**Six-rotor drone kit for hobby builders**

**Who and why**
- Hobbyists, clubs and schools want a first multirotor that they build, fly, break and mend themselves.
- It is a cheap product. Cost decides between options that work equally well.
- Volume: 3,000 kits a year.

**Flight targets**
- 450 mm class, measured motor to motor across the centre.
- At most 700 mm across the turning propellers.
- At most 1,250 g ready to fly, without payload.
- Payload 250 g, such as a small camera.
- Full thrust at least 1.8 times the loaded weight.
- At least 6 minutes of hover with payload.
- Levels itself when the sticks are released.

**Must fit**
- Battery: 3 cells, 11.1 V, 2,200 mAh, 105 x 35 x 25 mm, 180 g, changed without tools.
- Radio receiver: four channels, 32 x 22 x 11 mm, three-pin plugs at 2.54 mm pitch.
- Replacement hobby motors with four M3 holes, one pair 16 mm and the other 19 mm apart.
- USB Mini-B for setting up.

**Use and repair**
- Flown outdoors in dry weather, from a hard, flat surface.
- A broken arm is changed with hand tools and no soldering.
- A short circuit in one motor's electronics must not cut the supply to the others.
- The pilot can tell nose from tail in the air.
- Parts that look alike but differ can be told apart.

**Maker**
- A hobby-goods firm with plastics, metalworking, electronics and packing departments. Its suppliers also cover castings, extrusions, composites, textiles, springs, wire goods, surface treatment and standard hardware.

**Design reasoning**

## What each rotor must lift

At the brief's limits the aircraft weighs (1.25 + 0.25) x 9.81 = 14.7 N. Each rotor hovers at 2.45 N and must reach 1.8 x 14.7 / 6 = 4.4 N. I load the structure with 5 N per rotor.

Six rotors at 60 degrees on a 225 mm radius also stand 225 mm from their neighbours. That limits the propeller. Directions alternate, so the drag torques cancel.

## Where the big pieces go

| Choice | Taken | Alternatives, and why they lose |
|---|---|---|
| Propeller | 178 mm, three blades: 47 mm between tips | 254 mm overlaps its neighbour. 203 mm leaves 22 mm, and at the same speed needs (203/178)^5 = 1.9 times the torque |
| Arms | Six separate mouldings | A 16 x 16 x 1 mm aluminium tube, 154 mm long, weighs 25 g, about the same, but still needs a motor mount and feet. A one-piece frame is 478 mm across, and one break scraps it |
| Battery | Hung between two plates | On the deck, the pack takes 105 x 35 mm from the flight controller and camera, while the room between the plates stays mostly empty. Below the frame, the pack needs about 25 mm of extra leg |
| Supply | Copper in the lower plate | A harness adds splices and loose fuses, and the plate is needed anyway |

The plates are 30 mm apart. The pack and its 1 mm rubber pad take 26 mm, which leaves 4 mm above the power board. The opening between the rear arm roots is about 65 mm wide, so the 35 mm pack slides out there. A hook-and-loop strap holds it up against the deck.

The payload sits on the deck 49 mm ahead of centre. Its moment is 0.25 x 9.81 x 0.049 = 0.12 N m. The four front and rear rotors trim that with 0.12 / (4 x 0.195) = 0.15 N each.

## An arm that also carries wiring

Each arm is a ladder of two rails, 154 mm long and just under 25 mm wide, or 28 mm at the motor. Two M2.5 screws hold it from above and two from below, all in brass inserts. Full thrust becomes a pair of forces in the plates of about 5 x (225 - 97.5) / 30 = 21 N. They act in the plane of the plates. Two 2.5 mm screws bear on 1.6 mm sheet with 21 / (2 x 2.5 x 1.6) = 2.6 MPa, against over 200 MPa for FR4, so it is enough.

The weakest rail section in bending is near 106 mm from the centre, 23.8 mm high and 1.4 mm thick at its thinnest. The stress is 5 x 119 / (2 x 1.4 x 23.8² / 6) = 2.3 MPa, against about 100 MPa for moist glass-filled nylon. Hard landings will decide the arm's life, and they need testing.

The speed controller is tied under the arm, mostly beneath the propeller disc, where air moves over it. The motor connectors lie in the outer bay. Two small feet stand under each motor.

## Turning the propeller without a gearbox

| Per rotor | Needed | Available |
|---|---|---|
| Thrust | 4.4 N | about 4.8 N at 9,300 rpm, to be tested |
| Torque | about 0.07 N m | 0.09 rated, 0.11 peak |
| Speed | 9,300 rpm | 0.9 x 11.1 x 1,000 = 10,000 rpm |

A 1,000 rpm/V winding gives 60 / (2π x 1,000) = 0.00955 N m/A. At 10 A, less 0.5 A idle, that is 0.09 N m. Direct drive therefore has the torque. Its speed passes by only 7%, on an assumed 10% voltage drop: measure the thrust on a nearly empty pack, and order the stator with fewer turns if it falls short of 4.4 N.

I buy the wound stator, magnets and bearings, and make the turned parts. The shaft slides through both inner rings, so assembly puts no press force through the balls. Thrust passes through an E-clip and washer to the lower bearing, then through the base and four M3 screws to the arm.

## Holding a propeller on a plain shaft

A slit collet is drawn into a tapered washer by the spinner nut, which clamps the propeller in the same turn. With friction of 0.15, holding 0.11 N m needs 0.11 / (0.00158 x 0.15) = 464 N of grip. The 10 degree taper turns that into 464 x tan(10° + 8.5°), or about 160 N of nut force. That takes roughly 0.2 x 5 x 160 = 160 N mm of tightening.

Clockwise rotors have left-hand threads, so drag tightens every nut. A groove round the nut and a dimple in the stud mark them.

## Power, signals and one bad controller

At full throttle each motor draws 0.07 / 0.00955 + 0.5 = 7.8 A, or 47 A in all. If all six peak at 12 A, the total is 72 A. The pack gives 2.2 x 35 = 77 A, and the T connector takes 60 A, or 75 A at peak.

Each feed has its own 20 A fuse, soldered to the lower plate in line with the red wire's pad. Without it, a short circuit in one speed controller would pull down the supply to all six. Other small board components are not drawn. All six speed controllers also supply 5 V to the flight controller and receiver through diodes, and any one is enough.

The flight controller has a gyro and accelerometer in one chip and sits on foam tape. Its leads run over the deck and down the rear windows, outside the battery bay. A tie on the lower plate keeps pulls on the battery plug away from the solder. All stators and controllers are alike; two crossed motor leads reverse motors 2, 4 and 6.

## Materials and processes for 3,000 kits

| Pieces | Material | Process and what it asks |
|---|---|---|
| Arms (18,000 a year) | PA6-GF30 | Two-plate mould; draft, no side cores |
| Propellers | PA6-GF30 | Moulded, with the arrows cut into the mould; bore drilled |
| Reducing rings | PA6 | Moulded; gate on a flat |
| Plates, circuit boards | FR4 | Etched where they carry a circuit, drilled and routed; flat outlines |
| Motor base, rotor cap | Aluminium 6061-T6 | Turned, milled, anodised |
| Rotor sleeve | Mild steel S235 | Turned from tube, nickel plated |
| Shaft | Stainless steel 420 | Turned, hardened, centreless ground; no shoulder |
| Collets | Aluminium 7075-T6 | Turned and slit |
| Drive washer, nuts | Aluminium 6061-T6 | Turned |
| Heat spreader | Aluminium 5052-H32 | Blanked and tumbled |
| Flight controller case | PC | Two mouldings; mouths open at the split |
| Pads | Foam, rubber | Die-cut |

Screws, inserts, clips, ties, connectors, fuses, battery, alarm, strap and receiver are standard bought parts.

## Building it, and mending an arm

1. Build motors and speed controllers as units, and solder the fuses to the lower plate.
2. Set the inserts, then fit motor and controller to each arm.
3. Solder the feeds and screw the arms to the lower plate.
4. Fit receiver, upper plate with the alarm under it, and flight controller.
5. Join the battery briefly to check the directions of rotation, part it again, then fit the propellers by their arrows and tighten the nuts with the bar.
6. Slide in the battery, close the strap, plug the balance lead into the alarm and join the T plug.

To change an arm, part three connectors, cut two ties, and remove four motor screws and four frame screws. The arm slides out from between the plates. The speed controller stays on its soldered wires.

## Verdict against the brief

| Target | Verdict |
|---|---|
| 450 mm class | Met: 2 x 225 mm |
| 700 mm across propellers | Met: 628 mm |
| 1,250 g | Met on an estimate of 1,110 g; weigh the first build |
| 250 g payload and 1.8 times thrust | To be tested; estimate 6 x 4.8 / 13.3 = 2.2 |
| 6 minutes | To be tested; 80% of the pack at 15 A gives 7 minutes |
| Self-levelling | To be tested; the firmware is separate work |
| Battery, receiver, USB | Met: of the 30 mm between the plates, pack and pad take 26 mm, and receiver and tape, beside them, 13 mm; the flight controller has a Mini-B socket; battery changed by hand |
| Replacement motors | Met: pad slots span 16 to 19 mm |
| Dry outdoor use | To be tested; motors are open to dust |
| Hard, flat ground | Met: feet and lower screw heads are level |
| Arm repair | Met: spare arms are sold with their inserts already set, because setting them takes heat; nothing is soldered |
| Short circuit | To be tested; each feed has its own fuse |
| Nose visible | To be tested in flight: two black propellers in front, four red |
| Like parts told apart | Met: left-hand collets and nuts are marked, and every propeller has raised arrows for the direction of rotation, on three flat tabs between its blades. Without them only the shape of the blades tells the two hands apart, and a propeller of the wrong hand pushes down and tips the aircraft at take-off |
| 3,000 a year | Not shown: the processes suit it, but 7 x 18,000 = 126,000 turned parts a year need their lathe hours worked out |
| Cheap | Not shown: parts, tooling and packing must be costed before release |

These weak spots stay open:
- The lower plate is only 1.4 mm above the floor, so rough ground will scrape it; the instructions must rule that out.
- There is no power switch or stop button. The sticks disarm, and the battery plug isolates, but it hangs close to the rear propellers. Please say whether you want a stop switch on the deck.
- The pilot must time the battery. A mistimed flight can drop the aircraft on someone, so a bought low-voltage alarm hangs under the deck beside the pack, on its balance lead, and sounds when a cell falls to 3.5 V. It adds 9 g and a little cost; test that it is heard in the air and leaves time to land.
- The collet holds by friction, so its shaft must be wiped clean of oil. A slip could throw the propeller, so the nut must be tightened with a hardened bar to 2 x 1.5 x 160 = 480 N mm: twice for half the friction, and half as much again for the rubbing of the nut's wide face; test this on an oiled shaft. The bar isn't in the model yet and must be added to the box: spring steel, 1.8 mm thick and 100 mm long, for the nut's 2 mm cross hole. A push of 12 N at 40 mm from the nut's axis gives the 480 N mm.
- Only about 35 mm of deck is free ahead of the strap, and part of that is a window. The camera must be strapped across it, and a longer one overhangs.

To the buyer: please release no kits until the alarm, the tighter nuts and everything else marked for testing above have passed their tests.

design.py (build123d, millimetres) builds the pieces and their assembly, and ends with product, the parts list, where each made piece names the folder of its shop programs. Its other words: bodies: what moves as one, the first standing still; joins: how the copies of a body hold; joints: a tree, each at 0 in the pose drawn; flexible: thin and springy; cables: drawn only; order: each copy with the way it comes from, and how far; show: about six seconds of the product at work; in_place: wound, tied or threaded where it sits; yearly: how many are made in a year; spec: the ratings, loads, sizes and flows of such a product; drives: what moves each axis; tools: tool points with their payload; balances: it walks, flies, swims or balances. Part 1 of 2:

FILE: design.py
"""Six-rotor aircraft of the 450 mm class. Z is up, the nose is +Y."""
import functools
from math import asin, atan, cos, degrees, hypot, pi, radians, sin, sqrt, tan

from build123d import *


# ---- Layout
ROTOR_R = 225
ARM_ANGLES = (60, 120, 180, 240, 300, 0)  # rotors 1 to 6; the odd ones turn anticlockwise
DRAFT = 1
LEAN = tan(radians(DRAFT))
PLATE_T = 1.6
LOWER_Z = 1.4  # the heads of the lower screws stand on the floor, level with the feet
ROOT_Z = LOWER_Z + PLATE_T
TOP_Z = ROOT_Z + 30
DECK_Z = TOP_Z + PLATE_T
PAD_Z = TOP_Z - 11

# ---- Plates; outlines are (x, y, corner radius) on one side of an arm or of a window
UPPER_SCREW_R, SCREW_Y, SCREW_HOLE, FRAME_SCREW_D = 88.5, 7.5, 2.7, 2.5
LOWER_SCREW_R = 97.5
UPPER_EDGE = ((93, 12, 1), (76.5, 16, 14), (68.5, 28.5, 8))
UPPER_NOTCH_R, UPPER_NOTCH_ROUND = 64.5, 6
THREE_SIDED = ((40.5, 14.5, 2.8), (60.5, 0, 6))
FOUR_SIDED = ((57, 7.2, 2.8), (69, 5, 2.8))
DECK_HOLE, DECK_HOLE_R = 3, 49
DECK_SLOT_W, DECK_SLOT_L, DECK_SLOT_R, DECK_SLOTS = 3, 18, 25, 8
LOWER_EDGE = ((101.5, 11.5, 1.5), (77.7, 14.5, 12))
STAR = ((31, 2.5, 2), (44, 5, 12), (56.5, 14.5, 2), (60, 11, 2), (48, 0, 6))
GEAR_HOLES = ((24, -68), (-24, 68))
LOWER_TURN, LOWER_HOLE_PITCH, LOWER_SLOTS = 30, (110, 70), ((7, 53), (20.5, 39))  # four holes, and two pairs of slots (offset, length), on an axis between two arms
FEED_PAD_R, FEED_PAD_Y = 82, 4.5  # solder pads of each speed controller
FUSE_R, FUSE_SIZE = 73.5, (10.1, 3.1, 3.1)  # in line with the red wire's pad
MAIN_PAD_ANGLE, MAIN_PAD_R, MAIN_PAD_Y = 180, 50.5, 5  # solder pads of the battery lead, well to the left of the battery's bay
TIE_HOLE = (-28.5, -38)  # for the tie round that lead

# ---- Arm, drawn along +X from the frame's axis, with its feet at z = 0
ARM_HALF, RAIL_T = 12.4, 2.4
ARM_ROOT_X, ARM_CROWN_X, ARM_NECK_X = 86.5, 128, 212
PAD_D, PAD_T, PAD_HOLE = 28, 3.5, 9
SEAT = ((120, 11.2), (160, 13.4))  # the straight stretch under the rails, where the speed controller lies
RAIL_UNDERSIDE = ((ARM_ROOT_X, TOP_Z + 2), (ARM_ROOT_X + 0.7, 23), (93.5, 10), (94, ROOT_Z), (101.5, ROOT_Z), (103, 7.5), (106, 9.2), *SEAT,
                  (180, 12.2), (209.5, 9.5), (213.5, 0), (219, 0), (223, 12), (228, PAD_Z - PAD_T))
BAND_DEPTH, BAND_BEVEL = 0.8, 66  # the zigzag band stands proud of the fields above and below it
UPPER_FIELDS = (((85, 36), (95.5, 13), (109, 36)), ((109.5, 36), (129, 11.5), (171, 34)), ((166, 34), (186, 12.5), (209, 27)))
LOWER_FIELDS = (((98.5, 0), (110.5, 23), (130, 0)), ((116, 0), (164, 24), (188, 0)))
FOOT_FIELD = ((202, -1), (216.5, PAD_Z - PAD_T), (230, PAD_Z - PAD_T), (230, -1))  # here the rail narrows downward
RIB_X, RIB_T, RIB_DEPTH, RIB_LEG, RIB_FOOT_Z = (131, 173), 2.8, 7, 2.2, 13
BOSS_D, BOSS_H, INSERT_L, INSERT_HOLE_L = 7, 8.5, 5, 6.5
INSERT_HOLE_D, KNURL_D, KNURL_L, KNURL_Z = 3.5, 3.9, 1.4, (0, 2.4)  # standard M2.5 heat-set insert: its hole is d + 1, which is 0.4 under its two knurls
KNURL_DRAWN = INSERT_HOLE_D + 0.08  # the tips of the knurls, which are melted into the wall, are left off
ROOT_WALL_X, ROOT_WALL_T, ROOT_WALL_Z, ROOT_NOTCH_W, ROOT_NOTCH_Z = 89, 2.4, 21, 6.5, 25
PILASTER_Y, SHUT_OFF = 8.2, 3
BAY_END_X, BAY_END_ROUND = 211.5, 8
MOTOR_PITCHES, MOTOR_TURN, MOTOR_SCREW_D, MOTOR_SLOT_W = (16, 19), 45, 3, 3.2  # standard 16 x 19 M3 pattern of 22 mm outrunners
POCKET_R, POCKET_W, POCKET_ARC, POCKET_DEPTH = 9, 3.2, 20, 1.8
CORNER_POCKET = ((210.5, 10), (213.2, 6.5), (216.5, 10))

# ---- Motor, from its mounting face
MOTOR_D, MOTOR_H = 27.8, 27
SHAFT_D, SHAFT_PROUD, SHAFT_TAIL = 3.167, 12, 1  # the 3.17 shaft is ground h6 from the smallest 1/8 inch bearing bore of ISO 492, so that it always slides
BEARING_D, BEARING_W, BEARING_SPLIT = 7.94, 3.57, 4.8  # R2-5 ball bearing, 1/8 x 5/16 x 9/64 inch
BEARING_BORE, BEARING_SEAT = 3.175, BEARING_D - 0.01  # a tighter seat would take up the play of the balls
BALL_D, BALL_PITCH_R, BEARING_PLAY = 1.6, (BEARING_D + BEARING_BORE) / 4, 0.05  # the balls and their cage are drawn as one ring
SHIM_D, SHIM_T = 4.6, 0.5
CLIP_GROOVE, CLIP_D, CLIP_T = 2.3, 6, 0.6  # DIN 6799 2.3
BASE_T, BASE_FOOT_D, RIM_T, RIM_BORE, LEG_W, WINDOW_ROUND, VENT_ROUND = 5, 24, 1, 24.8, 6.5, 4, 1.6
STATOR_D, STATOR_BORE, STATOR_H, STATOR_Z, TEETH = 22, 10, 12, 7, 12
TUBE_D, TUBE_BORE, TUBE_TOP, COLLAR_D = STATOR_BORE - 0.05, 6.5, 22.7, 11.6
YOKE_D, TOOTH_W, SHOE_T, SLOT_GAP, END_TURN = 12.4, 1.6, 0.8, 1.3, 1.4
BEARING_Z = (0.3, TUBE_TOP - BEARING_W)
CLIP_Z = BEARING_Z[0] - SHIM_T - CLIP_T
SHAFT_L = MOTOR_H + SHAFT_PROUD - CLIP_Z + 0.05 + SHAFT_TAIL
SLEEVE_Z, SLEEVE_H, SLEEVE_BORE = 5.5, 15, 25.8
MAGNETS, MAGNET_T, MAGNET_H, MAGNET_ARC = 14, 1.5, 12, 14  # their width suits the thin sleeve and the winding's speed
CAP_Z = SLEEVE_Z + SLEEVE_H
CAP_RIM, CAP_FLAT_D, CAP_FLAT_Z, HUB_D, HUB_BLEND = 0.8, 14, 25.5, 7.5, 0.6
SPIGOT_D, SPIGOT_BORE, SPIGOT_H, CAP_BORE, CAP_ROOF_D = SLEEVE_BORE + 0.07, 23.8, 2, SHAFT_D - 0.02, 14
COMB_H, COMB_SLOT = 1, 3.25  # teeth on the spigot's end, which space the magnets while their glue sets
CAP_ROOF_Z = TUBE_TOP + SHIM_T
VENTS, VENT_D, VENT_R = 4, 6.4, 8.4
LEAD_D, LEAD_Z, LEAD_R, LEAD_SLEEVE_R, LEAD_SLEEVE_L = 1.8, 1.4, 9, 11, 6
EDGE = 0.3  # lead-in and broken edges
CONTACT_GRIP = 0.02  # by which the contacts of a socket are tighter than their pins
DRILL_POINT = tan(radians(31))

# ---- Collet adapter
COLLET_Z, COLLET_L, COLLET_D, COLLET_LAND, COLLET_TAPER = MOTOR_H + 0.5, 24, 8, 1, 10
COLLET_BORE, COLLET_BORE_L, SLIT_W, SLIT_L, STUD_D, STUD_PITCH, STUD_THREAD_L = 3.18, 12.5, 0.6, 10, 5, 0.8, 10
DRIVER_Z, DRIVER_H, DRIVER_D, DRIVER_BORE, DRIVER_NOSE_D, DRIVER_RIM = COLLET_Z + 2.5, 7.5, 13, 5.2, 10, 4
SPINNER_H, SPINNER_SKIRT, SPINNER_TIP_D, SPINNER_HOLE_L, SPINNER_THREAD_L, TOMMY_D, TOMMY_Z = 17, 4, 3, 10.5, 8.5, 2, 13.7
MARK_Z, MARK_W, MARK_DEPTH, DIMPLE_D = 1.2, 1.5, 0.3, 2  # a groove round the nut and a dimple in the stud mark a left-hand thread

# ---- Propeller 7 x 4.5 inch; sections are (radius, leading edge, trailing edge, thickness)
PROP_R, PROP_PITCH, BLADES = 89, 114, 3
PROP_Z = DRIVER_Z + DRIVER_H
PROP_HUB_D, PROP_HUB_H, PROP_BORE = 15, 7, 6
RING_D, RING_H, RING_L, RING_PRESS, RING_PLAY, GATE_FLAT = 9, 3.2, 3, 0.09, 0.08, 0.3  # the reducing ring is pressed into its seat, which closes its bore to 0.02 of play
BLADE_Z, BLADE_LAND, BLADE_STEEPEST = 3.1, 0.6, 34
BLADE = ((5, 3, -3.5, 2.8), (17, 4.8, -6, 2.7), (29, 6.3, -7.8, 2.4), (41, 7.3, -8.7, 2.1),
         (53, 7.5, -8.3, 1.8), (65, 7.1, -6.7, 1.5), (77, 6.1, -4.1, 1.3), (PROP_R, 4.6, -0.7, 1.1))
BLADE_TIP = ((80, 6), (86, 3.6), (PROP_R - 0.1, -0.9))
TAB_X, TAB_W, TAB_T = (6, 13), 6, 2  # flat tabs on the hub, between the blades
ARROW, ARROW_H = ((9.5, -2.4), (11, -2.4), (11, 0), (12.2, 0), (10.25, 2.4), (8.3, 0), (9.5, 0)), 0.4  # raised on each tab, it points the way the propeller turns

# ---- Speed controller, from the underside of its board; the motor wires leave toward +X
ESC_X = 143.5
ESC_BOARD = (-13, 20, 24)  # from, to, width
FET_X, FET_Y, FET_SIZE = (1.2, 8.8), (-7.4, 0, 7.4), (6, 5, 1.1)  # PowerPAK SO-8
SPREADER_X, SPREADER_L, SPREADER_W, SPREADER_T, THERMAL_T = 3.5, 19, 22, 1.5, 0.5  # its ends stay clear of the solder joints
THERMAL_PAD = (15, 21, THERMAL_T)
SPREADER_Z = PLATE_T + FET_SIZE[2] + THERMAL_T
CAPACITOR_X, CAPACITOR_Y, CAPACITOR_D, CAPACITOR_L, CAPACITOR_PAD = -17.3, -6.9, 8, 11, (-11.4, -7.3)
SHRINK_T = 0.4
ESC_TOP, ESC_BOTTOM = SPREADER_Z + SPREADER_T, -2.7
SHRINK = ((-22.5, 11, -2, 3.4), (-20.5, 11.4, -3.2, 4.6), (-18.5, 11.7, -3.4, ESC_TOP), (-15.5, 12, -3.4, ESC_TOP), (-11, 12, ESC_BOTTOM, ESC_TOP),
          (14.5, 12, ESC_BOTTOM, ESC_TOP), (20, 12, -1, 4.2), (22.5, 10.2, 0.6, 4.2))  # inside: x, half width, bottom, top
WIRE_D, FEED_Y, PHASE_X, SIGNAL_D, SIGNAL_X, SIGNAL_Y = 2.4, 9.4, 17, 1.3, -11.2, 6.15
TIE_X, TIE_W, TIE_T, TIE_HEAD = (136, 153), 2.5, 1, (4.7, 3.6, 5)
BULLET_D, BULLET_PIN_D, BULLET_PIN_L, BULLET_L, BULLET_CUP, BULLET_PITCH = 4.8, 3.5, 6, (12, 7), 4, 6.1
BULLET_X, BULLET_Z, PHASE_BEND, LEAD_BEND = 190, 20, 7.5, 5.5  # the wires' slack lies folded in the arm's outer bay, with the plugs' tails toward the root

# ---- Flight controller, from the underside of its case; the headers face aft
CASE_W, CASE_L, CASE_WALL, CASE_ROUND, CASE_FILLET, CASE_SPLIT = 33, 45, 1.3, 2, 0.4, 4
CASE_SEAM, MOUTH_PLAY = 0.25, 0.25  # the rims stay apart, so that the screws always clamp the board
CASE_H, HOOD_H, HOOD_Y, HOOD_PANEL, LID_PANEL, HUMP_MARGIN = 9.2, 14, -5, (28, 11, 0.3), (28, 24, 0.2), 0.8  # the panels are sunk for labels
FC_BOARD, FC_BOARD_Z = (30, 42), 3.2
FC_TOP = FC_BOARD_Z + PLATE_T
FC_SCREWS, FC_POSTS = ((-12, 18), (12, -2.5)), ((12, 19), (-13.6, -18.5), (13.6, -18.5))
CASE_SCREW_D, CASE_SCREW_L, CASE_SCREW_Z, CASE_SCREW_HOLE, CASE_PILOT, CASE_BOSS_D = 1.7, 6, 2.2, 2, 1.4, 3.8
PIN_PITCH, PIN_W, PIN_L, PIN_TAIL, PIN_HOLE, CHANNELS, HEADER_Y = 2.54, 0.64, 6, 2.4, 1, 10, -14.5  # three-pin servo headers
PLUG_L, PLUG_W = 14, 2.5
USB_Y, USB_SIZE, USB_HUMP = 3.5, (9.2, 7.7, 3.9), (11.5, 11.5, 1.1)  # USB Mini-B
USB_MOUTH_X, USB_PEG_X, USB_PEG_Y, USB_PEG_HOLE = -16, -10.1, 2.2, 0.9
TRIMMER_AT, TRIMMER_SIZE, TRIMMER_HOLE = (-2.3, 3.7), (4.5, 4.5, 2.5), 3.6
SENSOR_AT, SENSOR_SIZE = (4, 3.7), (4, 4, 0.9)  # gyro and accelerometer in one chip
LAMPS, LAMP_HOLE = ((-4.5, 14), (0.8, 14)), 2.4
SWITCH_AT, SWITCH_SIZE, SWITCH_WINDOW = (9, 13.5), (5.4, 5.4, 2.3), (8, 6)
TAPE_SIZE, TAPE_T, PAD_CORNER = (28, 28), 2, 2
CASE_Y = -12.5  # just behind the battery strap
SIGNAL_COLUMNS = (4, 3, 2, 1, 6, 5)  # rotors from the header's left end; the receiver's channels follow
DROP_X, DROP_BEND, DROP_PITCH = 31, 6.5, 1.5  # where the leads go down through the deck

# ---- Battery and receiver
BATTERY, BATTERY_Y, BATTERY_ROUND, BATTERY_PAD, BATTERY_PAD_Y = (35, 105, 25), 12, 2, (32, 74, 1), 2
BATTERY_Z = TOP_Z - BATTERY_PAD[2] - BATTERY[2]  # it hangs under the deck, clear of the power board
ALARM, ALARM_AT, ALARM_TAPE_AT = (25, 40, 11), (32.5, -14), (29.5, -6)  # under the deck beside the battery's bay, with its pins aft
BALANCE_D, BALANCE_X = 2, 14
STRAP_Y, STRAP_W, STRAP_T, STRAP_REACH, STRAP_TAIL = 21.7, 20, 1.2, (40.4, 31.5), 54  # reach: where its rear and its front edge pass the deck's windows
BUCKLE_X, BUCKLE, BUCKLE_BAR = 24.5, (12, 26, 3), 3
MAIN_WIRE_D, MAIN_PITCH, MAIN_BEND, MAIN_EXIT_X = 3.4, 3.8, 12.5, -24.5
T_PLUG_X, T_PLUG_Y, T_BODY, T_LENGTHS, T_PITCH, T_SLEEVE_D, T_SLEEVE_L, T_RIB_PITCH = 3, -116, (13.4, 7.6), (8, 15), 6.4, 4.8, 7, 2
PLUG_TIE_X, PLUG_TIE_SPAN = -35.2, 12.4  # between its hole and the rear left window
RECEIVER, RECEIVER_AT, RECEIVER_TAPE, RECEIVER_CHANNELS, RECEIVER_PINS_Z = (22, 32, 11), (50, -2), (18, 22), 4, 1.7

UP = (Align.CENTER, Align.CENTER, Align.MIN)
DOWN = (Align.CENTER, Align.CENTER, Align.MAX)


def turned(x, y, angle):
    a = radians(angle)
    return x * cos(a) - y * sin(a), x * sin(a) + y * cos(a)


def both_sides(corners):
    """A closed outline from its corners on one side of the X axis."""
    return [*corners, *((x, -y, r) for x, y, r in reversed(corners) if y)]


def rounded(corners):
    """A face through corners (x, y, radius)."""
    with BuildSketch(mode=Mode.PRIVATE) as outline:
        Polygon(*(c[:2] for c in corners), align=None)
        for x, y, r in corners:
            fillet(outline.vertices().sort_by_distance((x, y, 0))[0], r)
    face = outline.sketch.face()
    return face if face.normal_at().Z > 0 else -face


def six_fold(corners):
    return [(*turned(x, y, angle), r) for angle in sorted(ARM_ANGLES) for x, y, r in corners]


def revolved(profile):
    """The solid of a profile of (radius, z) about Z."""
    with BuildPart(mode=Mode.PRIVATE) as solid:
        with BuildSketch(Plane.XZ):
            Polygon(*profile, align=None)
        revolve(axis=Axis.Z)
    return solid.part


def screw_places(radius):
    return [turned(radius, y, angle) for angle in ARM_ANGLES for y in (-SCREW_Y, SCREW_Y)]


def lower_holes():
    return [*GEAR_HOLES, *(turned(i * LOWER_HOLE_PITCH[0] / 2, j * LOWER_HOLE_PITCH[1] / 2, LOWER_TURN) for i in (-1, 1) for j in (-1, 1))]


def pin_places(columns):
    """Across and up, for each pin of a three-row header."""
    return [((c - (columns - 1) / 2) * PIN_PITCH, (row + 0.5) * PIN_PITCH) for c in range(columns) for row in range(3)]


# ======== Frame

def make_upper_plate():
    lobe = [*((x, -y, r) for x, y, r in reversed(UPPER_EDGE)), *UPPER_EDGE, (*turned(UPPER_NOTCH_R, 0, 30), UPPER_NOTCH_ROUND)]
    outline, three_sided, four_sided = rounded(six_fold(lobe)), rounded(both_sides(THREE_SIDED)), rounded(both_sides(FOUR_SIDED))
    with BuildPart() as plate:
        with BuildSketch():
            add(outline)
            with PolarLocations(0, 6, 30):
                add(three_sided, mode=Mode.SUBTRACT)
            with PolarLocations(0, 6):
                add(four_sided, mode=Mode.SUBTRACT)
            with PolarLocations(DECK_SLOT_R, DECK_SLOTS):
                SlotOverall(DECK_SLOT_L, DECK_SLOT_W, mode=Mode.SUBTRACT)
        extrude(amount=PLATE_T)
        with PolarLocations(DECK_HOLE_R, 6):
            Hole(DECK_HOLE / 2)
        with Locations(*screw_places(UPPER_SCREW_R)):
            Hole(SCREW_HOLE / 2)
    return plate.part


def make_lower_plate():
    outline = rounded(six_fold([*((x, -y, r) for x, y, r in reversed(LOWER_EDGE)), *LOWER_EDGE]))
    star = rounded(both_sides(STAR))
    with BuildPart() as plate:
        with BuildSketch():
            add(outline)
            with PolarLocations(0, 6, 30):
                add(star, mode=Mode.SUBTRACT)
            for across, length in LOWER_SLOTS:
                with PolarLocations(across, 2, LOWER_TURN + 90):
                    SlotOverall(length, DECK_SLOT_W, rotation=90, mode=Mode.SUBTRACT)
        extrude(amount=PLATE_T)
        with Locations(*lower_holes(), TIE_HOLE):
            Hole(DECK_HOLE / 2)
        with Locations(*screw_places(LOWER_SCREW_R)):
            Hole(SCREW_HOLE / 2)
    return plate.part


def rail_top(x):
    """Height of the arm's back: level at the root, then an arc down to the pad."""
    run, drop = ARM_NECK_X - ARM_CROWN_X, TOP_Z - PAD_Z
    radius = (run ** 2 + drop ** 2) / (2 * drop)
    return TOP_Z - radius + sqrt(radius ** 2 - min(max(x - ARM_CROWN_X, 0), run) ** 2)


def rail_plane(half_width, lean):
    """A plane along the rail on the -Y side, which leans in with height."""
    return Plane((0, -half_width, 0), x_dir=(1, 0, 0), z_dir=(0, -1, lean))


def root_notch():
    """Section of the cable notch between the upper bosses."""
    return rounded([(-ROOT_NOTCH_W / 2 + 0.5, ROOT_NOTCH_Z, 2), (ROOT_NOTCH_W / 2 - 0.5, ROOT_NOTCH_Z, 2), (ROOT_NOTCH_W / 2 + 0.2, TOP_Z + 3, 0.5), (-ROOT_NOTCH_W / 2 - 0.2, TOP_Z + 3, 0.5)])


def pilaster_outline():
    """Side view of the pilaster that stands on each lower boss."""
    z, grow = ROOT_Z + BOSS_H, (TOP_Z + 2 - ROOT_Z - BOSS_H) * tan(radians(SHUT_OFF))
    half = BOSS_D / 2 + 0.1
    return [(LOWER_SCREW_R - half, z), (LOWER_SCREW_R + half, z), (LOWER_SCREW_R + half + grow, TOP_Z + 2), (LOWER_SCREW_R - half - grow, TOP_Z + 2)]


@functools.cache
def make_arm():
    inner, high, tip = ARM_HALF - RAIL_T, TOP_Z + 2, ROTOR_R + PAD_D
    notch, corner_pocket = root_notch(), rounded([(x, y, 0.6) for x, y in CORNER_POCKET])
    with BuildPart() as arm:
        # the rail on the -Y side, and its zigzag band
        with BuildSketch(Plane.XZ):
            Polygon(*RAIL_UNDERSIDE, (RAIL_UNDERSIDE[-1][0], high), align=None)
        extrude(amount=ARM_HALF + 1)
        with BuildSketch(Plane.YZ):
            Polygon((-ARM_HALF, 0), (-inner, 0), (high * LEAN - inner, high), (high * LEAN - ARM_HALF, high), align=None)
        extrude(amount=tip, mode=Mode.INTERSECT)
        for field in UPPER_FIELDS:
            with BuildSketch(rail_plane(inner + 0.1, LEAN)):
                Polygon(*((max(x, ARM_ROOT_X + 3), z) for x, z in field), align=None)
            extrude(amount=-BAND_DEPTH - 0.1, taper=BAND_BEVEL)
            with BuildSketch(rail_plane(ARM_HALF + 0.1, LEAN)):
                Polygon(*field, align=None)
            extrude(amount=-BAND_DEPTH - 0.1, taper=BAND_BEVEL, mode=Mode.SUBTRACT)
        for field in LOWER_FIELDS:
            with BuildSketch(rail_plane(ARM_HALF - 2 * field[1][1] * LEAN + 0.3, -LEAN)) as recess:
                Polygon(*field, align=None)
            extrude(amount=-BAND_DEPTH, taper=BAND_BEVEL, mode=Mode.SUBTRACT)
            extrude(recess.sketch, amount=1, mode=Mode.SUBTRACT)
        with BuildSketch(rail_plane(ARM_HALF - 2 * FOOT_FIELD[1][1] * LEAN + 0.02, -LEAN)):
            Polygon(*FOOT_FIELD, align=None)
        extrude(amount=1, mode=Mode.SUBTRACT)
        # bosses for the inserts, tied to the rail
        for x, z, start in ((UPPER_SCREW_R, TOP_Z, ARM_ROOT_X + 1), (LOWER_SCREW_R, ROOT_Z + BOSS_H, LOWER_SCREW_R - 3.2)):
            with BuildSketch(Plane.XY.offset(z)):
                with Locations((x, -SCREW_Y)):
                    Circle(BOSS_D / 2)
                with Locations((start, -SCREW_Y)):
                    Rectangle(x + 3.2 - start, 3.2, align=(Align.MIN, Align.MAX))
            extrude(amount=-BOSS_H, taper=DRAFT)
        with BuildPart():
            with BuildSketch(Plane.XZ):
                Polygon(*pilaster_outline(), align=None)
            extrude(amount=inner + 0.3)
            split(bisect_by=rail_plane(PILASTER_Y, -LEAN))
        mirror(about=Plane.XZ)
        # root wall and cross ribs
        with BuildPart():
            with BuildSketch(Plane.XY.offset(high)):
                with Locations((ROOT_WALL_X, 0)):
                    Rectangle(ROOT_WALL_T, 2 * inner + 1)
            extrude(amount=ROOT_WALL_Z - high, taper=DRAFT)
            with BuildSketch(Plane.YZ):
                add(notch)
            extrude(amount=tip, mode=Mode.SUBTRACT)
        for x in RIB_X:
            arch_z = rail_top(x) - RIB_DEPTH
            with BuildPart():
                with BuildSketch(Plane.XY.offset(high)):
                    with Locations((x, 0)):
                        Rectangle(RIB_T + 0.2, 2 * inner + 1.6)
                extrude(amount=RIB_FOOT_Z - high, taper=DRAFT)
                with BuildSketch(Plane.YZ) as arch:
                    Polygon((-inner + 1, 0), (inner - 1, 0), (inner - RIB_LEG - 0.6, arch_z), (RIB_LEG + 0.6 - inner, arch_z), align=None)
                    fillet(arch.vertices().group_by(Axis.Y)[-1], 2)
                extrude(amount=tip, mode=Mode.SUBTRACT)
        # motor pad, and the web that rounds off the outer bay
        with BuildSketch(Plane.XY.offset(PAD_Z - PAD_T)):
            with Locations((ROTOR_R, 0)):
                Circle(PAD_D / 2)
        extrude(amount=PAD_T, taper=DRAFT)
        with BuildPart():
            with Locations((BAY_END_X - BAY_END_ROUND + 1, 0, PAD_Z - PAD_T)):
                Box(ROTOR_R - BAY_END_X + BAY_END_ROUND - 1, 2 * inner + 1, 2 * PAD_T, align=(Align.MIN, Align.CENTER, Align.MIN))
            with BuildSketch(Plane.XY.offset(PAD_Z + PAD_T + 1)):
                with Locations((BAY_END_X - 20, 0)):
                    RectangleRounded(40, 2 * inner - 0.1, BAY_END_ROUND)
            extrude(amount=-2 * PAD_T - 2, taper=DRAFT, mode=Mode.SUBTRACT)
        # the back
        with BuildSketch(Plane.XZ):
            with BuildLine():
                Polyline((ARM_NECK_X, PAD_Z), (tip, PAD_Z), (tip, high + 1), (0, high + 1), (0, TOP_Z), (ARM_CROWN_X, TOP_Z))
                TangentArc((ARM_CROWN_X, TOP_Z), (ARM_NECK_X, PAD_Z), tangent=(1, 0))
            make_face()
        extrude(amount=PAD_D, both=True, mode=Mode.SUBTRACT)
        # openings and pockets of the pad
        with BuildSketch(Plane.XY.offset(PAD_Z)):
            with Locations((ROTOR_R, 0)):
                Circle(PAD_HOLE / 2 + 0.1)
                with PolarLocations(sum(MOTOR_PITCHES) / 4, 4, MOTOR_TURN):
                    SlotCenterToCenter((MOTOR_PITCHES[1] - MOTOR_PITCHES[0]) / 2, MOTOR_SLOT_W + 0.1)
        extrude(amount=-PAD_T, taper=DRAFT, mode=Mode.SUBTRACT)
        with BuildSketch(Plane.XY.offset(PAD_Z)):
            with BuildLine(mode=Mode.PRIVATE):
                pocket = CenterArc((0, 0), POCKET_R, -POCKET_ARC / 2, POCKET_ARC)
            with Locations((ROTOR_R, 0)), PolarLocations(0, 4):
                SlotArc(pocket, POCKET_W)
        extrude(amount=-POCKET_DEPTH, mode=Mode.SUBTRACT)
        with BuildSketch(Plane.XY.offset(PAD_Z - 1)):
            add(corner_pocket)
            mirror(about=Plane.XZ)
        extrude(amount=3, mode=Mode.SUBTRACT)
        # holes for the heat-set inserts, with a lead-in
        for x, z, facing in ((UPPER_SCREW_R, TOP_Z, 0), (LOWER_SCREW_R, ROOT_Z, 180)):
            with Locations(*(Pos(x, y, z) * Rot(facing, 0, 0) for y in (-SCREW_Y, SCREW_Y))):
                CounterSinkHole(INSERT_HOLE_D / 2, KNURL_D / 2, INSERT_HOLE_L, 60)
    return arm.part


# ======== Propellers

def blade_section(radius, lead, trail):
    """The middle of the leading and of the trailing edge, as (y, z)."""
    rise = tan(min(atan(PROP_PITCH / (2 * pi * radius)), radians(BLADE_STEEPEST)))
    return (lead, BLADE_Z + lead * rise), (trail, BLADE_Z + trail * rise)


@functools.cache
def make_anticlockwise_propeller():
    hump = ((0.06, 0.52), (0.16, 0.85), (0.33, 1), (0.55, 0.83), (0.78, 0.46))  # share of chord, share of camber
    with BuildPart() as blade:
        for radius, lead, trail, thick in BLADE:
            (y0, z0), (y1, z1) = blade_section(radius, lead, trail)
            land = BLADE_LAND / 2
            with BuildSketch(Plane.YZ.offset(radius)):
                with BuildLine():
                    back = [(y0 + (y1 - y0) * s, z0 + (z1 - z0) * s + land + (thick - BLADE_LAND) * h) for s, h in ((0, 0), *hump, (1, 0))]
                    add(Edge.make_spline(back, parameters=[0, *(s for s, h in hump), 1]))
                    Polyline(back[-1], (y1, z1 - land), (y0, z0 - land), back[0])
                make_face()
        loft()
        with BuildSketch():
            with BuildLine():
                ThreePointArc(*BLADE_TIP)
                Polyline(BLADE_TIP[-1], (PROP_R + 2, BLADE_TIP[-1][1]), (PROP_R + 2, BLADE_TIP[0][1] + 2), (BLADE_TIP[0][0], BLADE_TIP[0][1] + 2), BLADE_TIP[0])
            make_face()
        extrude(amount=PROP_HUB_H, mode=Mode.SUBTRACT)
    with BuildPart() as propeller:
        Cone(PROP_HUB_D / 2, PROP_HUB_D / 2 - PROP_HUB_H * LEAN, PROP_HUB_H, align=UP)
        with PolarLocations(0, BLADES):
            add(blade.part)
        with BuildSketch():
            with PolarLocations(sum(TAB_X) / 2, BLADES, 180 / BLADES):
                Rectangle(TAB_X[1] - TAB_X[0], TAB_W)
        extrude(amount=TAB_T, taper=DRAFT)
        with BuildSketch(Plane.XY.offset(TAB_T / 2)):
            with PolarLocations(0, BLADES, 180 / BLADES):
                Polygon(*ARROW, align=None)
        extrude(amount=TAB_T / 2 + ARROW_H)
        Cylinder(RING_D / 2, RING_H, align=UP, mode=Mode.SUBTRACT)
        Hole(PROP_BORE / 2)
    return propeller.part


def make_clockwise_propeller():
    with BuildPart() as propeller:
        add(make_anticlockwise_propeller())
        mirror(about=Plane.XZ, mode=Mode.REPLACE)
    return propeller.part


def make_reducing_ring():
    with BuildPart() as ring:
        Cylinder((RING_D + RING_PRESS) / 2, RING_L, align=UP)
        chamfer(ring.edges().filter_by(GeomType.CIRCLE).sort_by(Axis.Z)[-1], EDGE)
        Hole((STUD_D + RING_PLAY) / 2)
        chamfer(ring.edges().filter_by(GeomType.CIRCLE).group_by(SortBy.RADIUS)[0].sort_by(Axis.Z)[0], EDGE)
        split(bisect_by=Plane((RING_D / 2 - GATE_FLAT, 0, 0), z_dir=(-1, 0, -LEAN)))  # the gate's scar lies on this flat
    return ring.part


# ======== Motor

def motor_screw_places():
    return [turned(MOTOR_PITCHES[k % 2] / 2, 0, MOTOR_TURN + 90 * k) for k in range(4)]


def window_outline(reach):
    """The gap between two legs of the base, out to x = reach."""
    apex = LEG_W / sqrt(2)
    return [(apex, 0), (reach, apex - reach), (reach, reach - apex)]


def make_motor_base():
    r, seat = MOTOR_D / 2, BEARING_SEAT / 2
    blank = revolved([(seat + EDGE, 0), (BASE_FOOT_D / 2, 0), (r, BASE_T - RIM_T), (r, BASE_T), (COLLAR_D / 2, BASE_T), (COLLAR_D / 2, STATOR_Z), (TUBE_D / 2, STATOR_Z),
                      (TUBE_D / 2, TUBE_TOP - EDGE), (TUBE_D / 2 - EDGE, TUBE_TOP), (seat + EDGE, TUBE_TOP), (seat, TUBE_TOP - EDGE), (seat, BEARING_Z[1]), (TUBE_BORE / 2, BEARING_Z[1]),
                      (TUBE_BORE / 2, BEARING_Z[0] + BEARING_W), (seat, BEARING_Z[0] + BEARING_W), (seat, EDGE)])
    with BuildSketch() as gap:
        Polygon(*window_outline(MOTOR_D), align=None)
        fillet(gap.vertices().sort_by(Axis.X)[0], WINDOW_ROUND)
    with BuildSketch() as vent:
        add(gap.sketch)
        Circle(RIM_BORE / 2, mode=Mode.INTERSECT)
        fillet(vent.vertices().filter_by(lambda v: abs(v.Y) > LEG_W / 2), VENT_ROUND)
    with BuildPart() as base:
        add(blank)
        for outline, height in ((gap, BASE_T - RIM_T), (vent, BASE_T)):
            with BuildSketch():
                with PolarLocations(0, 4):
                    add(outline.sketch)
            extrude(amount=height, mode=Mode.SUBTRACT)
        with Locations(*motor_screw_places()):
            Cylinder(MOTOR_SCREW_D / 2, BASE_T, align=UP, mode=Mode.SUBTRACT)
    return base.part


def make_rotor_cap():
    """From the face that the sleeve bears on."""
    r, bore, top, roof, flat, end = MOTOR_D / 2, CAP_BORE / 2, MOTOR_H - CAP_Z, CAP_ROOF_Z - CAP_Z, CAP_FLAT_Z - CAP_Z, -SPIGOT_H - COMB_H
    with BuildPart() as cap:
        with BuildSketch(Plane.XZ) as profile:
            Polygon((SPIGOT_BORE / 2, end), (SPIGOT_D / 2 - EDGE, end), (SPIGOT_D / 2, end + EDGE), (SPIGOT_D / 2, 0), (r, 0), (r, CAP_RIM), (CAP_FLAT_D / 2, flat), (HUB_D / 2, flat),
                    (HUB_D / 2, top - EDGE), (HUB_D / 2 - EDGE, top), (bore + EDGE, top), (bore, top - EDGE), (bore, roof), (CAP_ROOF_D / 2, roof), (SPIGOT_BORE / 2, 0), align=None)
            fillet(profile.vertices().sort_by_distance((HUB_D / 2, flat, 0))[0], HUB_BLEND)
        revolve(axis=Axis.Z)
        with PolarLocations(VENT_R, VENTS):
            Hole(VENT_D / 2)
        with BuildSketch(Plane.XY.offset(end)):
            with PolarLocations(SPIGOT_BORE / 2, MAGNETS):
                Rectangle(2 * MAGNET_T, COMB_SLOT)
        extrude(amount=COMB_H, mode=Mode.SUBTRACT)
    return cap.part


def make_rotor_sleeve():
    with BuildPart() as sleeve:
        with BuildSketch():
            Circle(MOTOR_D / 2)
            Circle(SLEEVE_BORE / 2, mode=Mode.SUBTRACT)
        extrude(amount=SLEEVE_H)
        chamfer(sleeve.edges().filter_by(GeomType.CIRCLE).group_by(SortBy.RADIUS)[0].sort_by(Axis.Z)[-1], EDGE)
    return sleeve.part


def make_motor_shaft():
    """From the lower flank of the clip's groove."""
    with BuildPart() as shaft:
        with Locations((0, 0, -SHAFT_TAIL)):
            Cylinder(SHAFT_D / 2, SHAFT_L, align=UP)
        chamfer(shaft.edges().filter_by(GeomType.CIRCLE), EDGE)
        with BuildSketch():
            Circle(SHAFT_D)
            Circle(CLIP_GROOVE / 2, mode=Mode.SUBTRACT)
        extrude(amount=CLIP_T + 0.05, mode=Mode.SUBTRACT)
    return shaft.part


def make_ring(outside, bore, height):
    with BuildPart() as ring:
        with BuildSketch():
            Circle(outside / 2)
            Circle(bore / 2, mode=Mode.SUBTRACT)
        extrude(amount=height)
    return ring.part


def make_bearing_inner_ring():
    """With the row of balls, which holds it in the outer ring."""
    with BuildPart() as ring:
        add(make_ring(BEARING_SPLIT, BEARING_BORE, BEARING_W))
        with Locations((0, 0, BEARING_W / 2)):
            Torus(BALL_PITCH_R, BALL_D / 2)
    return ring.part


def make_bearing_outer_ring():
    """With its shields and its raceway."""
    with BuildPart() as ring:
        add(make_ring(BEARING_D, BEARING_SPLIT + 2 * BEARING_PLAY, BEARING_W))
        with Locations((0, 0, BEARING_W / 2)):
            Torus(BALL_PITCH_R, BALL_D / 2 + BEARING_PLAY, mode=Mode.SUBTRACT)
    return ring.part


def make_clip():
    with BuildPart() as clip:
        with BuildSketch():
            Circle(CLIP_D / 2)
            Circle(CLIP_GROOVE / 2, mode=Mode.SUBTRACT)
            Polygon((0, 0.97), (1, 0.97), (CLIP_D / 2, 1.6), (CLIP_D / 2, -1.6), (1, -0.97), (0, -0.97), align=None, mode=Mode.SUBTRACT)
        extrude(amount=CLIP_T)
    return clip.part


def make_magnet():
    with BuildPart() as magnet:
        with BuildSketch(Plane.XZ):
            with Locations((SLEEVE_BORE / 2 - 0.02, 0)):
                Rectangle(MAGNET_T, MAGNET_H, align=(Align.MAX, Align.MIN))
        revolve(axis=Axis.Z, revolution_arc=MAGNET_ARC)
    return magnet.part


def make_stator_core():
    with BuildPart() as core:
        with BuildSketch():
            Circle(STATOR_D / 2)
            Circle(STATOR_D / 2 - SHOE_T, mode=Mode.SUBTRACT)
            with PolarLocations(STATOR_D / 2, TEETH):
                Rectangle(4 * SHOE_T, SLOT_GAP, mode=Mode.SUBTRACT)
            with PolarLocations(STATOR_D / 4, TEETH, 180 / TEETH):
                Rectangle(STATOR_D / 2 - SHOE_T, TOOTH_W)
            Circle(YOKE_D / 2)
            Circle(STATOR_BORE / 2, mode=Mode.SUBTRACT)
        extrude(amount=STATOR_H)
    return core.part


def make_stator_winding():
    """Twelve coils, the crossovers under them and the three phase ends; from the core's underside."""
    r0, r1 = YOKE_D / 2 + 0.1, STATOR_D / 2 - SHOE_T - 0.4
    with BuildPart() as coil:
        for r in (r0, r1):
            with BuildSketch(Plane.YZ.offset(r)):
                with Locations((0, STATOR_H / 2)):
                    RectangleRounded(2 * r * tan(pi / TEETH) - 0.3, STATOR_H + 2 * END_TURN, 1.3)
        loft()
        Box(STATOR_D, TOOTH_W, STATOR_H, align=UP, mode=Mode.SUBTRACT)
    with BuildPart() as winding:
        with PolarLocations(0, TEETH, 180 / TEETH):
            add(coil.part)
        with BuildSketch(Plane.XY.offset(-END_TURN - 0.3)):
            Circle(LEAD_R + 0.5)
            Circle(LEAD_R - 2, mode=Mode.SUBTRACT)
        extrude(amount=0.6)
        with Locations(*((0.8 - LEAD_R, y, LEAD_Z - STATOR_Z - 0.6) for y in (-LEAD_D, 0, LEAD_D))):
            Cylinder(0.8, STATOR_Z - LEAD_Z - END_TURN + 0.5, align=UP)
    return winding.part


def make_lead_sleeve():
    with BuildPart() as sleeve:
        with BuildSketch(Plane.YZ):
            SlotCenterToCenter(2 * LEAD_D, 2 * LEAD_Z)
            SlotCenterToCenter(2 * LEAD_D, LEAD_D + 0.1, mode=Mode.SUBTRACT)
        extrude(amount=-LEAD_SLEEVE_L)
    return sleeve.part


# ======== Collet adapter: the spinner nut clamps the propeller and draws the slit collet into the drive washer's taper, which closes it on the shaft

def collet_radius(z):
    """Radius of the taper at a height above the collet's mouth."""
    return COLLET_D / 2 - (z - COLLET_LAND) * tan(radians(COLLET_TAPER))


def taper_height(diameter):
    return COLLET_LAND + (COLLET_D - diameter) / 2 / tan(radians(COLLET_TAPER))


def make_collet():
    r, bore, stud = COLLET_D / 2, COLLET_BORE / 2, STUD_D / 2
    blank = revolved([(bore + EDGE, 0), (r, 0), (r, COLLET_LAND), (stud, taper_height(STUD_D)), (stud, COLLET_L - 2 * EDGE), (stud - 2 * EDGE, COLLET_L), (0, COLLET_L),
                      (0, COLLET_BORE_L + bore * DRILL_POINT), (bore, COLLET_BORE_L), (bore, EDGE)])
    with BuildPart() as collet:
        add(blank)
        Box(SLIT_W, 2 * COLLET_D, SLIT_L, align=UP, mode=Mode.SUBTRACT)
    return collet.part


def make_left_hand_collet():
    with BuildPart() as collet:
        add(make_collet())
        with Locations((0, 0, COLLET_L)):
            Cone(0, DIMPLE_D / 2, DIMPLE_D / 2, align=DOWN, mode=Mode.SUBTRACT)
    return collet.part


def make_drive_washer():
    r, up = DRIVER_D / 2, DRIVER_Z - COLLET_Z
    with BuildPart() as washer:
        add(revolved([(collet_radius(up), 0), (DRIVER_NOSE_D / 2, 0), (r, DRIVER_H - DRIVER_RIM), (r, DRIVER_H - EDGE), (r - EDGE, DRIVER_H), (DRIVER_BORE / 2, DRIVER_H),
                      (DRIVER_BORE / 2, taper_height(DRIVER_BORE) - up)]))
    return washer.part


def spinner_radius():
    """Radius of the ogive, which leaves the skirt upright."""
    rise, run = SPINNER_H - SPINNER_SKIRT, (DRIVER_D - SPINNER_TIP_D) / 2
    return (rise ** 2 + run ** 2) / (2 * run)


def make_spinner_nut():
    r, core = DRIVER_D / 2, (STUD_D - STUD_PITCH) / 2
    with BuildPart() as nut:
        with BuildSketch(Plane.XZ):
            with BuildLine():
                Polyline((SPINNER_TIP_D / 2, SPINNER_H), (0, SPINNER_H), (0, SPINNER_HOLE_L + core * DRILL_POINT), (core, SPINNER_HOLE_L), (core, SPINNER_THREAD_L),
                         (STUD_D / 2, SPINNER_THREAD_L), (STUD_D / 2, EDGE), (STUD_D / 2 + EDGE, 0), (r - EDGE, 0), (r, EDGE), (r, SPINNER_SKIRT))
                TangentArc((r, SPINNER_SKIRT), (SPINNER_TIP_D / 2, SPINNER_H), tangent=(0, 1))
            make_face()
        revolve(axis=Axis.Z)
        with Locations((0, 0, TOMMY_Z)):
            Cylinder(TOMMY_D / 2, DRIVER_D, rotation=(90, 0, 0), mode=Mode.SUBTRACT)
    return nut.part


def make_left_hand_spinner_nut():
    with BuildPart() as nut:
        add(make_spinner_nut())
        with BuildSketch(Plane.XY.offset(MARK_Z)):
            Circle(DRIVER_D)
            Circle(DRIVER_D / 2 - MARK_DEPTH, mode=Mode.SUBTRACT)
        extrude(amount=MARK_W, mode=Mode.SUBTRACT)
    return nut.part


# ======== Speed controller

def make_speed_controller_board():
    x0, x1, width = ESC_BOARD
    with BuildPart() as board:
        with BuildSketch():
            with Locations(((x0 + x1) / 2, 0)):
                RectangleRounded(x1 - x0, width, 1)
        extrude(amount=PLATE_T)
    return board.part


def make_block(size):
    with BuildPart() as block:
        Box(*size, align=UP)
    return block.part


def make_pad(length, width, thickness):
    with BuildPart() as pad:
        with BuildSketch():
            RectangleRounded(length, width, PAD_CORNER)
        extrude(amount=thickness)
    return pad.part


def make_controller_tape():
    return make_pad(*TAPE_SIZE, TAPE_T)


def make_receiver_tape():
    return make_pad(*RECEIVER_TAPE, TAPE_T)


def make_battery_pad():
    return make_pad(*BATTERY_PAD)


def make_heat_spreader():
    return make_pad(SPREADER_L, SPREADER_W, SPREADER_T)


def make_capacitor():
    """It lies across the board's end, with one lead on each face; both are beside the red wire, far from the signal lead."""
    x, y = CAPACITOR_PAD
    with BuildPart() as capacitor:
        with BuildSketch(Plane.XZ.offset(-CAPACITOR_Y)):
            with Locations((CAPACITOR_X, ESC_TOP - CAPACITOR_D / 2)):
                Circle(CAPACITOR_D / 2)
        extrude(amount=-CAPACITOR_L)
        fillet(capacitor.edges().filter_by(GeomType.CIRCLE), 0.6)
        for z in (-0.5, PLATE_T):
            with BuildSketch(Plane.XY.offset(z)):
                Polygon((CAPACITOR_X, y - 0.25), (x, y - 0.25), (x, y + 0.25), (CAPACITOR_X + 0.5, y + 0.25), (CAPACITOR_X + 0.5, y + 2), (CAPACITOR_X, y + 2), align=None)
            extrude(amount=0.5)
    return capacitor.part


def make_shrink_sleeve():
    with BuildPart() as sleeve:
        for skin, mode in ((SHRINK_T, Mode.ADD), (0, Mode.SUBTRACT)):
            for x, half, z0, z1 in SHRINK:
                with BuildSketch(Plane.YZ.offset(x)):
                    with Locations((0, (z0 + z1) / 2)):
                        RectangleRounded(2 * (half + skin), z1 - z0 + 2 * skin, 0.8 + skin)
            loft(ruled=True, mode=mode)
    return sleeve.part


def seat_z(x):
    (x0, z0), (x1, z1) = SEAT
    return z0 + (x - x0) * (z1 - z0) / (x1 - x0)


SEAT_ANGLE = degrees(atan(seat_z(1) - seat_z(0)))


def tie_span(x):
    """Bottom and top of what a tie goes round."""
    thick = (ESC_TOP - ESC_BOTTOM + 2 * SHRINK_T) / cos(radians(SEAT_ANGLE))
    return seat_z(x - TIE_W / 2) - thick, rail_top(x - TIE_W / 2)


def closed_tie(loop, head):
    """A cable tie round corners (y, z, radius), with its head at a location."""
    inside = rounded(loop)
    with BuildPart() as tie:
        with BuildSketch(Plane.YZ):
            add(inside)
            offset(amount=TIE_T)
        extrude(amount=TIE_W / 2, both=True)
        with Locations(head):
            Box(*TIE_HEAD)
        with BuildSketch(Plane.YZ):
            add(inside)
        extrude(amount=TIE_W, both=True, mode=Mode.SUBTRACT)
    return tie.part


def make_tie(x):
    z0, z1 = tie_span(x)
    half, top = SHRINK[4][1] + SHRINK_T, ARM_HALF - z1 * LEAN
    loop = [(half, z0, 1.2), (half, seat_z(x), 20), (top, z1, 0.2), (-top, z1, 0.2), (-half, seat_z(x), 20), (-half, z0, 1.2)]
    return closed_tie(loop, Pos(0, -half - TIE_HEAD[1] / 2 - 0.1, seat_z(x) + TIE_HEAD[2]))


def make_plug_tie():
    """Holds the T plug's two wires down on the lower plate, so that no pull reaches the solder pads."""
    half, top = PLUG_TIE_SPAN / 2, ROOT_Z + MAIN_WIRE_D
    loop = both_sides([(LOWER_Z, half, 0.1), (ROOT_Z + 0.5, half, 1), (top, MAIN_PITCH - 0.9, MAIN_WIRE_D / 2)])
    return closed_tie([(y, z, r) for z, y, r in loop], Pos(0, 0, top + TIE_HEAD[1] / 2 + 0.1) * Rot(90, 0, 0))


def make_bullet_socket():
    with BuildPart() as socket:
        Cylinder(BULLET_D / 2, BULLET_L[0], align=DOWN)
        chamfer(socket.edges().sort_by(Axis.Z)[0], 1)
        Cylinder((BULLET_PIN_D - CONTACT_GRIP) / 2, BULLET_PIN_L + 0.5, align=DOWN, mode=Mode.SUBTRACT)
        with Locations((0, 0, -BULLET_L[0])):
            Cylinder(WIRE_D / 2, BULLET_CUP, align=UP, mode=Mode.SUBTRACT)
    return socket.part


def make_bullet_plug():
    with BuildPart() as plug:
        Cylinder(BULLET_D / 2, BULLET_L[1], align=UP)
        chamfer(plug.edges().sort_by(Axis.Z)[-1], 1.2)
        Cylinder(BULLET_PIN_D / 2, BULLET_PIN_L, align=DOWN)
        chamfer(plug.edges().sort_by(Axis.Z)[0], 0.6)
        with Locations((0, 0, BULLET_L[1])):
            Cylinder(LEAD_D / 2, BULLET_CUP, align=DOWN, mode=Mode.SUBTRACT)
    return plug.part


# ======== Flight controller

def header_holes():
    """The top row of pins reaches furthest into the board."""
    return [(x, HEADER_Y + 1.5 + z - PIN_PITCH / 2) for x, z in pin_places(CHANNELS)]


def make_flight_controller_board():
    with BuildPart() as board:
        with BuildSketch():
            RectangleRounded(*FC_BOARD, 1)
        extrude(amount=PLATE_T)
        with Locations(*FC_SCREWS):
            Hole(CASE_SCREW_HOLE / 2)
        with Locations(*header_holes()):
            Hole(PIN_HOLE / 2)
        with Locations(*((USB_PEG_X, USB_Y + y) for y in (-USB_PEG_Y, USB_PEG_Y))):
            Hole(USB_PEG_HOLE / 2)
    return board.part


def case_section(z, inset=0):
    """The case's outline at a height; both halves lean in from the split."""
    inset += abs(z - CASE_SPLIT) * LEAN
    return RectangleRounded(CASE_W - 2 * inset, CASE_L - 2 * inset, CASE_ROUND - inset, mode=Mode.PRIVATE)

@functools.cache
def make_case_base():
    floor, room = case_section(0), case_section(CASE_WALL, CASE_WALL)
    with BuildPart() as base:
        with BuildSketch():
            add(floor)
        extrude(amount=CASE_SPLIT - CASE_SEAM, taper=-DRAFT)
        chamfer(base.edges().group_by(Axis.Z)[0], 0.5)
        with BuildSketch(Plane.XY.offset(CASE_WALL)):
            add(room)
        extrude(amount=CASE_SPLIT, taper=-DRAFT, mode=Mode.SUBTRACT)
        fillet(base.edges().filter_by_position(Axis.Z, CASE_WALL - 0.01, CASE_WALL + 0.01), CASE_FILLET)
        with Locations(*((x, y, CASE_WALL) for x, y in FC_POSTS)):
            Cone(0.8, 0.7, FC_BOARD_Z - CASE_WALL, align=UP)
        with Locations(*FC_SCREWS):
            with Locations((0, 0, CASE_WALL)):
                Cone(CASE_BOSS_D / 2 + 1.3, CASE_BOSS_D / 2 + 0.4, FC_BOARD_Z - CASE_WALL, align=UP)
            Cone(CASE_BOSS_D / 2, CASE_BOSS_D / 2 - 0.1, CASE_SCREW_Z, align=UP, mode=Mode.SUBTRACT)
            Hole(CASE_SCREW_HOLE / 2)
    return base.part


def cover_body(inset):
    """The cover's outside, or with an inset of one wall its room: a low lid, the hood over the headers and the hump over the USB socket."""
    rim = case_section(CASE_SPLIT, inset)
    hump_l, hump_w, hump_h = USB_HUMP
    with BuildPart(mode=Mode.PRIVATE) as body:
        with BuildSketch(Plane.XY.offset(CASE_SPLIT)):
            add(rim)
        extrude(amount=HOOD_H - CASE_SPLIT - inset, taper=DRAFT)
        with BuildPart(mode=Mode.SUBTRACT):
            with BuildSketch(Plane.YZ):
                Polygon((HOOD_Y - inset, CASE_H - inset), (CASE_L, CASE_H - inset), (CASE_L, HOOD_H + 1), (HOOD_Y - inset - 1, HOOD_H + 1), align=None)
            extrude(amount=CASE_W, both=True)
            with BuildSketch(Plane.XY.offset(CASE_H - inset)):
                with Locations((-CASE_W / 2, USB_Y)):
                    RectangleRounded(2 * (hump_l - inset), hump_w - 2 * inset, 2.5 - inset)
            extrude(amount=hump_h, taper=10, mode=Mode.SUBTRACT)
        fillet(body.faces().sort_by(Axis.Z)[-1].edges(), CASE_FILLET if inset else 2 * CASE_FILLET)
    return body.part


def cover_openings():
    """The mouths for the plugs and for the USB socket, both open toward the split."""
    with BuildPart(mode=Mode.PRIVATE) as mouths:
        for plane, middle, width, top in ((Plane.XZ.offset(CASE_L / 2 - 2), 0, CHANNELS * PIN_PITCH + 0.6, FC_TOP + 3 * PIN_PITCH + MOUTH_PLAY),
                                          (Plane.YZ.offset(-CASE_W / 2 - 1), USB_Y, USB_SIZE[1] + 0.6, FC_TOP + USB_SIZE[2] + MOUTH_PLAY)):
            with BuildSketch(plane):
                with Locations((middle, CASE_SPLIT)):
                    Trapezoid(width + 0.6, top - CASE_SPLIT, 88, align=(Align.CENTER, Align.MIN))
            extrude(amount=3)
    return mouths.part


@functools.cache
def make_case_cover():
    outside, room, mouths = cover_body(0), cover_body(CASE_WALL), cover_openings()
    with BuildPart() as cover:
        add(outside)
        add(room, mode=Mode.SUBTRACT)
        add(mouths, mode=Mode.SUBTRACT)
        with Locations(*((x, y, FC_TOP) for x, y in FC_SCREWS)):
            Cone(CASE_BOSS_D / 2 - 0.2, CASE_BOSS_D / 2 - 0.1, CASE_H - CASE_WALL - FC_TOP + 0.1, align=UP)
            Cone(CASE_PILOT / 2 + 0.02, CASE_PILOT / 2 - 0.02, CASE_SCREW_Z + CASE_SCREW_L + 0.5 - FC_TOP, align=UP, mode=Mode.SUBTRACT)
        with BuildSketch(Plane.XY.offset(CASE_H - CASE_WALL)):
            with Locations(TRIMMER_AT):
                Circle(TRIMMER_HOLE / 2)
            with Locations(*LAMPS):
                Circle(LAMP_HOLE / 2)
            with Locations(SWITCH_AT):
                RectangleRounded(*SWITCH_WINDOW, 0.6)
        extrude(amount=CASE_WALL, taper=-DRAFT, mode=Mode.SUBTRACT)
        with BuildSketch(Plane.XY.offset(HOOD_H)):
            with Locations((0, (HOOD_Y - 1 - CASE_L / 2) / 2)):
                RectangleRounded(*HOOD_PANEL[:2], 1)
        extrude(amount=-HOOD_PANEL[2], mode=Mode.SUBTRACT)
        with BuildSketch(Plane.XY.offset(CASE_H)):
            with Locations((0, (HOOD_Y + CASE_L / 2) / 2)):
                RectangleRounded(*LID_PANEL[:2], 1.5)
            with Locations((-CASE_W / 2, USB_Y)):
                RectangleRounded(2 * (USB_HUMP[0] + HUMP_MARGIN), USB_HUMP[1] + 2 * HUMP_MARGIN, 2.5 + HUMP_MARGIN, mode=Mode.SUBTRACT)
        extrude(amount=-LID_PANEL[2], mode=Mode.SUBTRACT)
    return cover.part


def make_header():
    """From the board's top face."""
    with BuildPart() as header:
        with Locations((0, HEADER_Y - PIN_PITCH / 2)):
            Box(CHANNELS * PIN_PITCH, PIN_PITCH, 3 * PIN_PITCH, align=UP)
        with BuildPart(mode=Mode.PRIVATE) as column:
            for (_, z), (_, y) in zip(pin_places(1), header_holes()):
                tip, half = HEADER_Y - PIN_PITCH - PIN_L, PIN_W / 2
                with BuildSketch(Plane.YZ):
                    Polygon((tip, z - half), (y - half, z - half), (y - half, -PIN_TAIL), (y + half, -PIN_TAIL), (y + half, z + half), (tip, z + half), align=None)
                extrude(amount=half, both=True)
        with GridLocations(PIN_PITCH, 0, CHANNELS, 1):
            add(column.part)
    return header.part


def make_signal_plug():
    """From the middle of its lower front edge; the lead leaves toward -Y."""
    with BuildPart() as plug:
        Box(PLUG_W, PLUG_L, 3 * PIN_PITCH, align=(Align.CENTER, Align.MAX, Align.MIN))
        chamfer(plug.edges().filter_by(Axis.Y).group_by(Axis.X)[-1], 0.5)  # marks which way round it goes
        with BuildSketch(Plane.XZ):
            with Locations(*pin_places(1)):
                Rectangle(PIN_W - CONTACT_GRIP, PIN_W - CONTACT_GRIP)
        extrude(amount=PIN_L + 1, mode=Mode.SUBTRACT)
    return plug.part


def make_usb_socket():
    """From the middle of its mouth's lower edge."""
    length, width, height = USB_SIZE
    with BuildPart() as socket:
        Box(length, width, height, align=(Align.MIN, Align.CENTER, Align.MIN))
        chamfer(socket.edges().filter_by(Axis.X).group_by(Axis.Z)[0], 0.7)
        with Locations((0, 0, height / 2 + 0.1)):
            Box(12, width - 0.8, height - 1, mode=Mode.SUBTRACT)
            Box(6, 5, 1.3, align=(Align.MIN, Align.CENTER, Align.CENTER))
    return socket.part


def make_trimmer():
    with BuildPart() as trimmer:
        Box(*TRIMMER_SIZE, align=UP)
        with Locations((0, 0, TRIMMER_SIZE[2])):
            Cylinder(TRIMMER_HOLE / 2 - 0.4, 0.5, align=UP)
            Box(2.2, 0.5, 0.5, align=UP, mode=Mode.SUBTRACT)
    return trimmer.part


def make_mode_switch():
    with BuildPart() as switch:
        Box(*SWITCH_SIZE, align=UP)
        with Locations((0, 0, SWITCH_SIZE[2])), GridLocations(0, PIN_PITCH / 2, 1, 3):
            Box(2.6, 0.7, 0.5, align=DOWN, mode=Mode.SUBTRACT)
            Box(0.9, 0.7, 0.5, align=(Align.MIN, Align.CENTER, Align.MAX))
    return switch.part


# ======== Supply and radio

def make_battery():
    with BuildPart() as battery:
        Box(*BATTERY, align=UP)
        fillet(battery.edges(), BATTERY_ROUND)
    return battery.part


def strap_loop(reach):
    """Inside of the strap: under the battery, up through two windows of the deck at x = reach, and across the deck."""
    run, rise = reach - BATTERY[0] / 2 + BATTERY_ROUND, TOP_Z - BATTERY_Z - BATTERY_ROUND
    slope = atan(rise / run) + asin(BATTERY_ROUND / hypot(run, rise))
    side = [(BATTERY[0] / 2 - BATTERY_ROUND * (1 - tan(slope / 2)), BATTERY_Z, BATTERY_ROUND), (reach, TOP_Z, 0.2), (reach, DECK_Z, 0.2)]
    return rounded([*side, *((-x, z, r) for x, z, r in reversed(side))])


def make_strap():
    """It draws the battery up against its rubber pad. The buckle, and the tail that is folded back through it, lie open on the deck."""
    loops = [strap_loop(reach) for reach in STRAP_REACH]  # the webbing gathers on the windows' slanted edges
    with BuildPart() as strap:
        for skin, mode in ((STRAP_T, Mode.ADD), (0, Mode.SUBTRACT)):
            for side, loop in zip((1, -1), loops):
                with BuildSketch(Plane.XZ.offset(side * STRAP_W / 2)):
                    add(loop)
                    if skin:
                        offset(amount=skin)
            loft(ruled=True, mode=mode)
        with BuildSketch(Plane.XY.offset(DECK_Z)):
            with Locations((BUCKLE_X, 0)):
                RectangleRounded(*BUCKLE[:2], BUCKLE_BAR)
                Rectangle(BUCKLE[0] - 2 * BUCKLE_BAR, STRAP_W - 0.2, mode=Mode.SUBTRACT)
        extrude(amount=BUCKLE[2])
        with BuildSketch(Plane.XY.offset(DECK_Z + STRAP_T)):
            with Locations((BUCKLE_X, 0)):
                RectangleRounded(STRAP_TAIL, STRAP_W - 0.4, 4, align=(Align.MAX, Align.CENTER))
        extrude(amount=STRAP_T)
    return strap.part


def t_blades(length, grip=0):
    """The two blades of a T connector, from its mating face toward +X."""
    with BuildPart(mode=Mode.PRIVATE) as blades:
        for y, width, height in ((T_PITCH / 2, 1, 4), (-T_PITCH / 2, 4, 1)):
            with Locations((0, y, T_BODY[1] / 2)):
                Box(length, width - grip, height - grip, align=(Align.MIN, Align.CENTER, Align.CENTER))
    return blades.part


def t_body(length, way):
    """Half of a T connector, from its mating face along X: ribbed sides to grip, and a sleeve over each solder tab."""
    with BuildPart(mode=Mode.PRIVATE) as body:
        with Locations((way * length / 2, 0)):
            Box(length, *T_BODY, align=UP)
        fillet(body.edges().filter_by(Axis.X), 1)
        with Locations((way * length / 2, 0)), GridLocations(T_RIB_PITCH, T_BODY[0], length // T_RIB_PITCH - 1, 2):
            Hole(T_RIB_PITCH / 4, 2 * T_BODY[1])
        with BuildSketch(Plane.YZ.offset(way * length)):
            with Locations((0, T_BODY[1] / 2)), GridLocations(T_PITCH, 0, 2, 1):
                Circle(T_SLEEVE_D / 2)
        extrude(amount=way * T_SLEEVE_L)
    return body.part
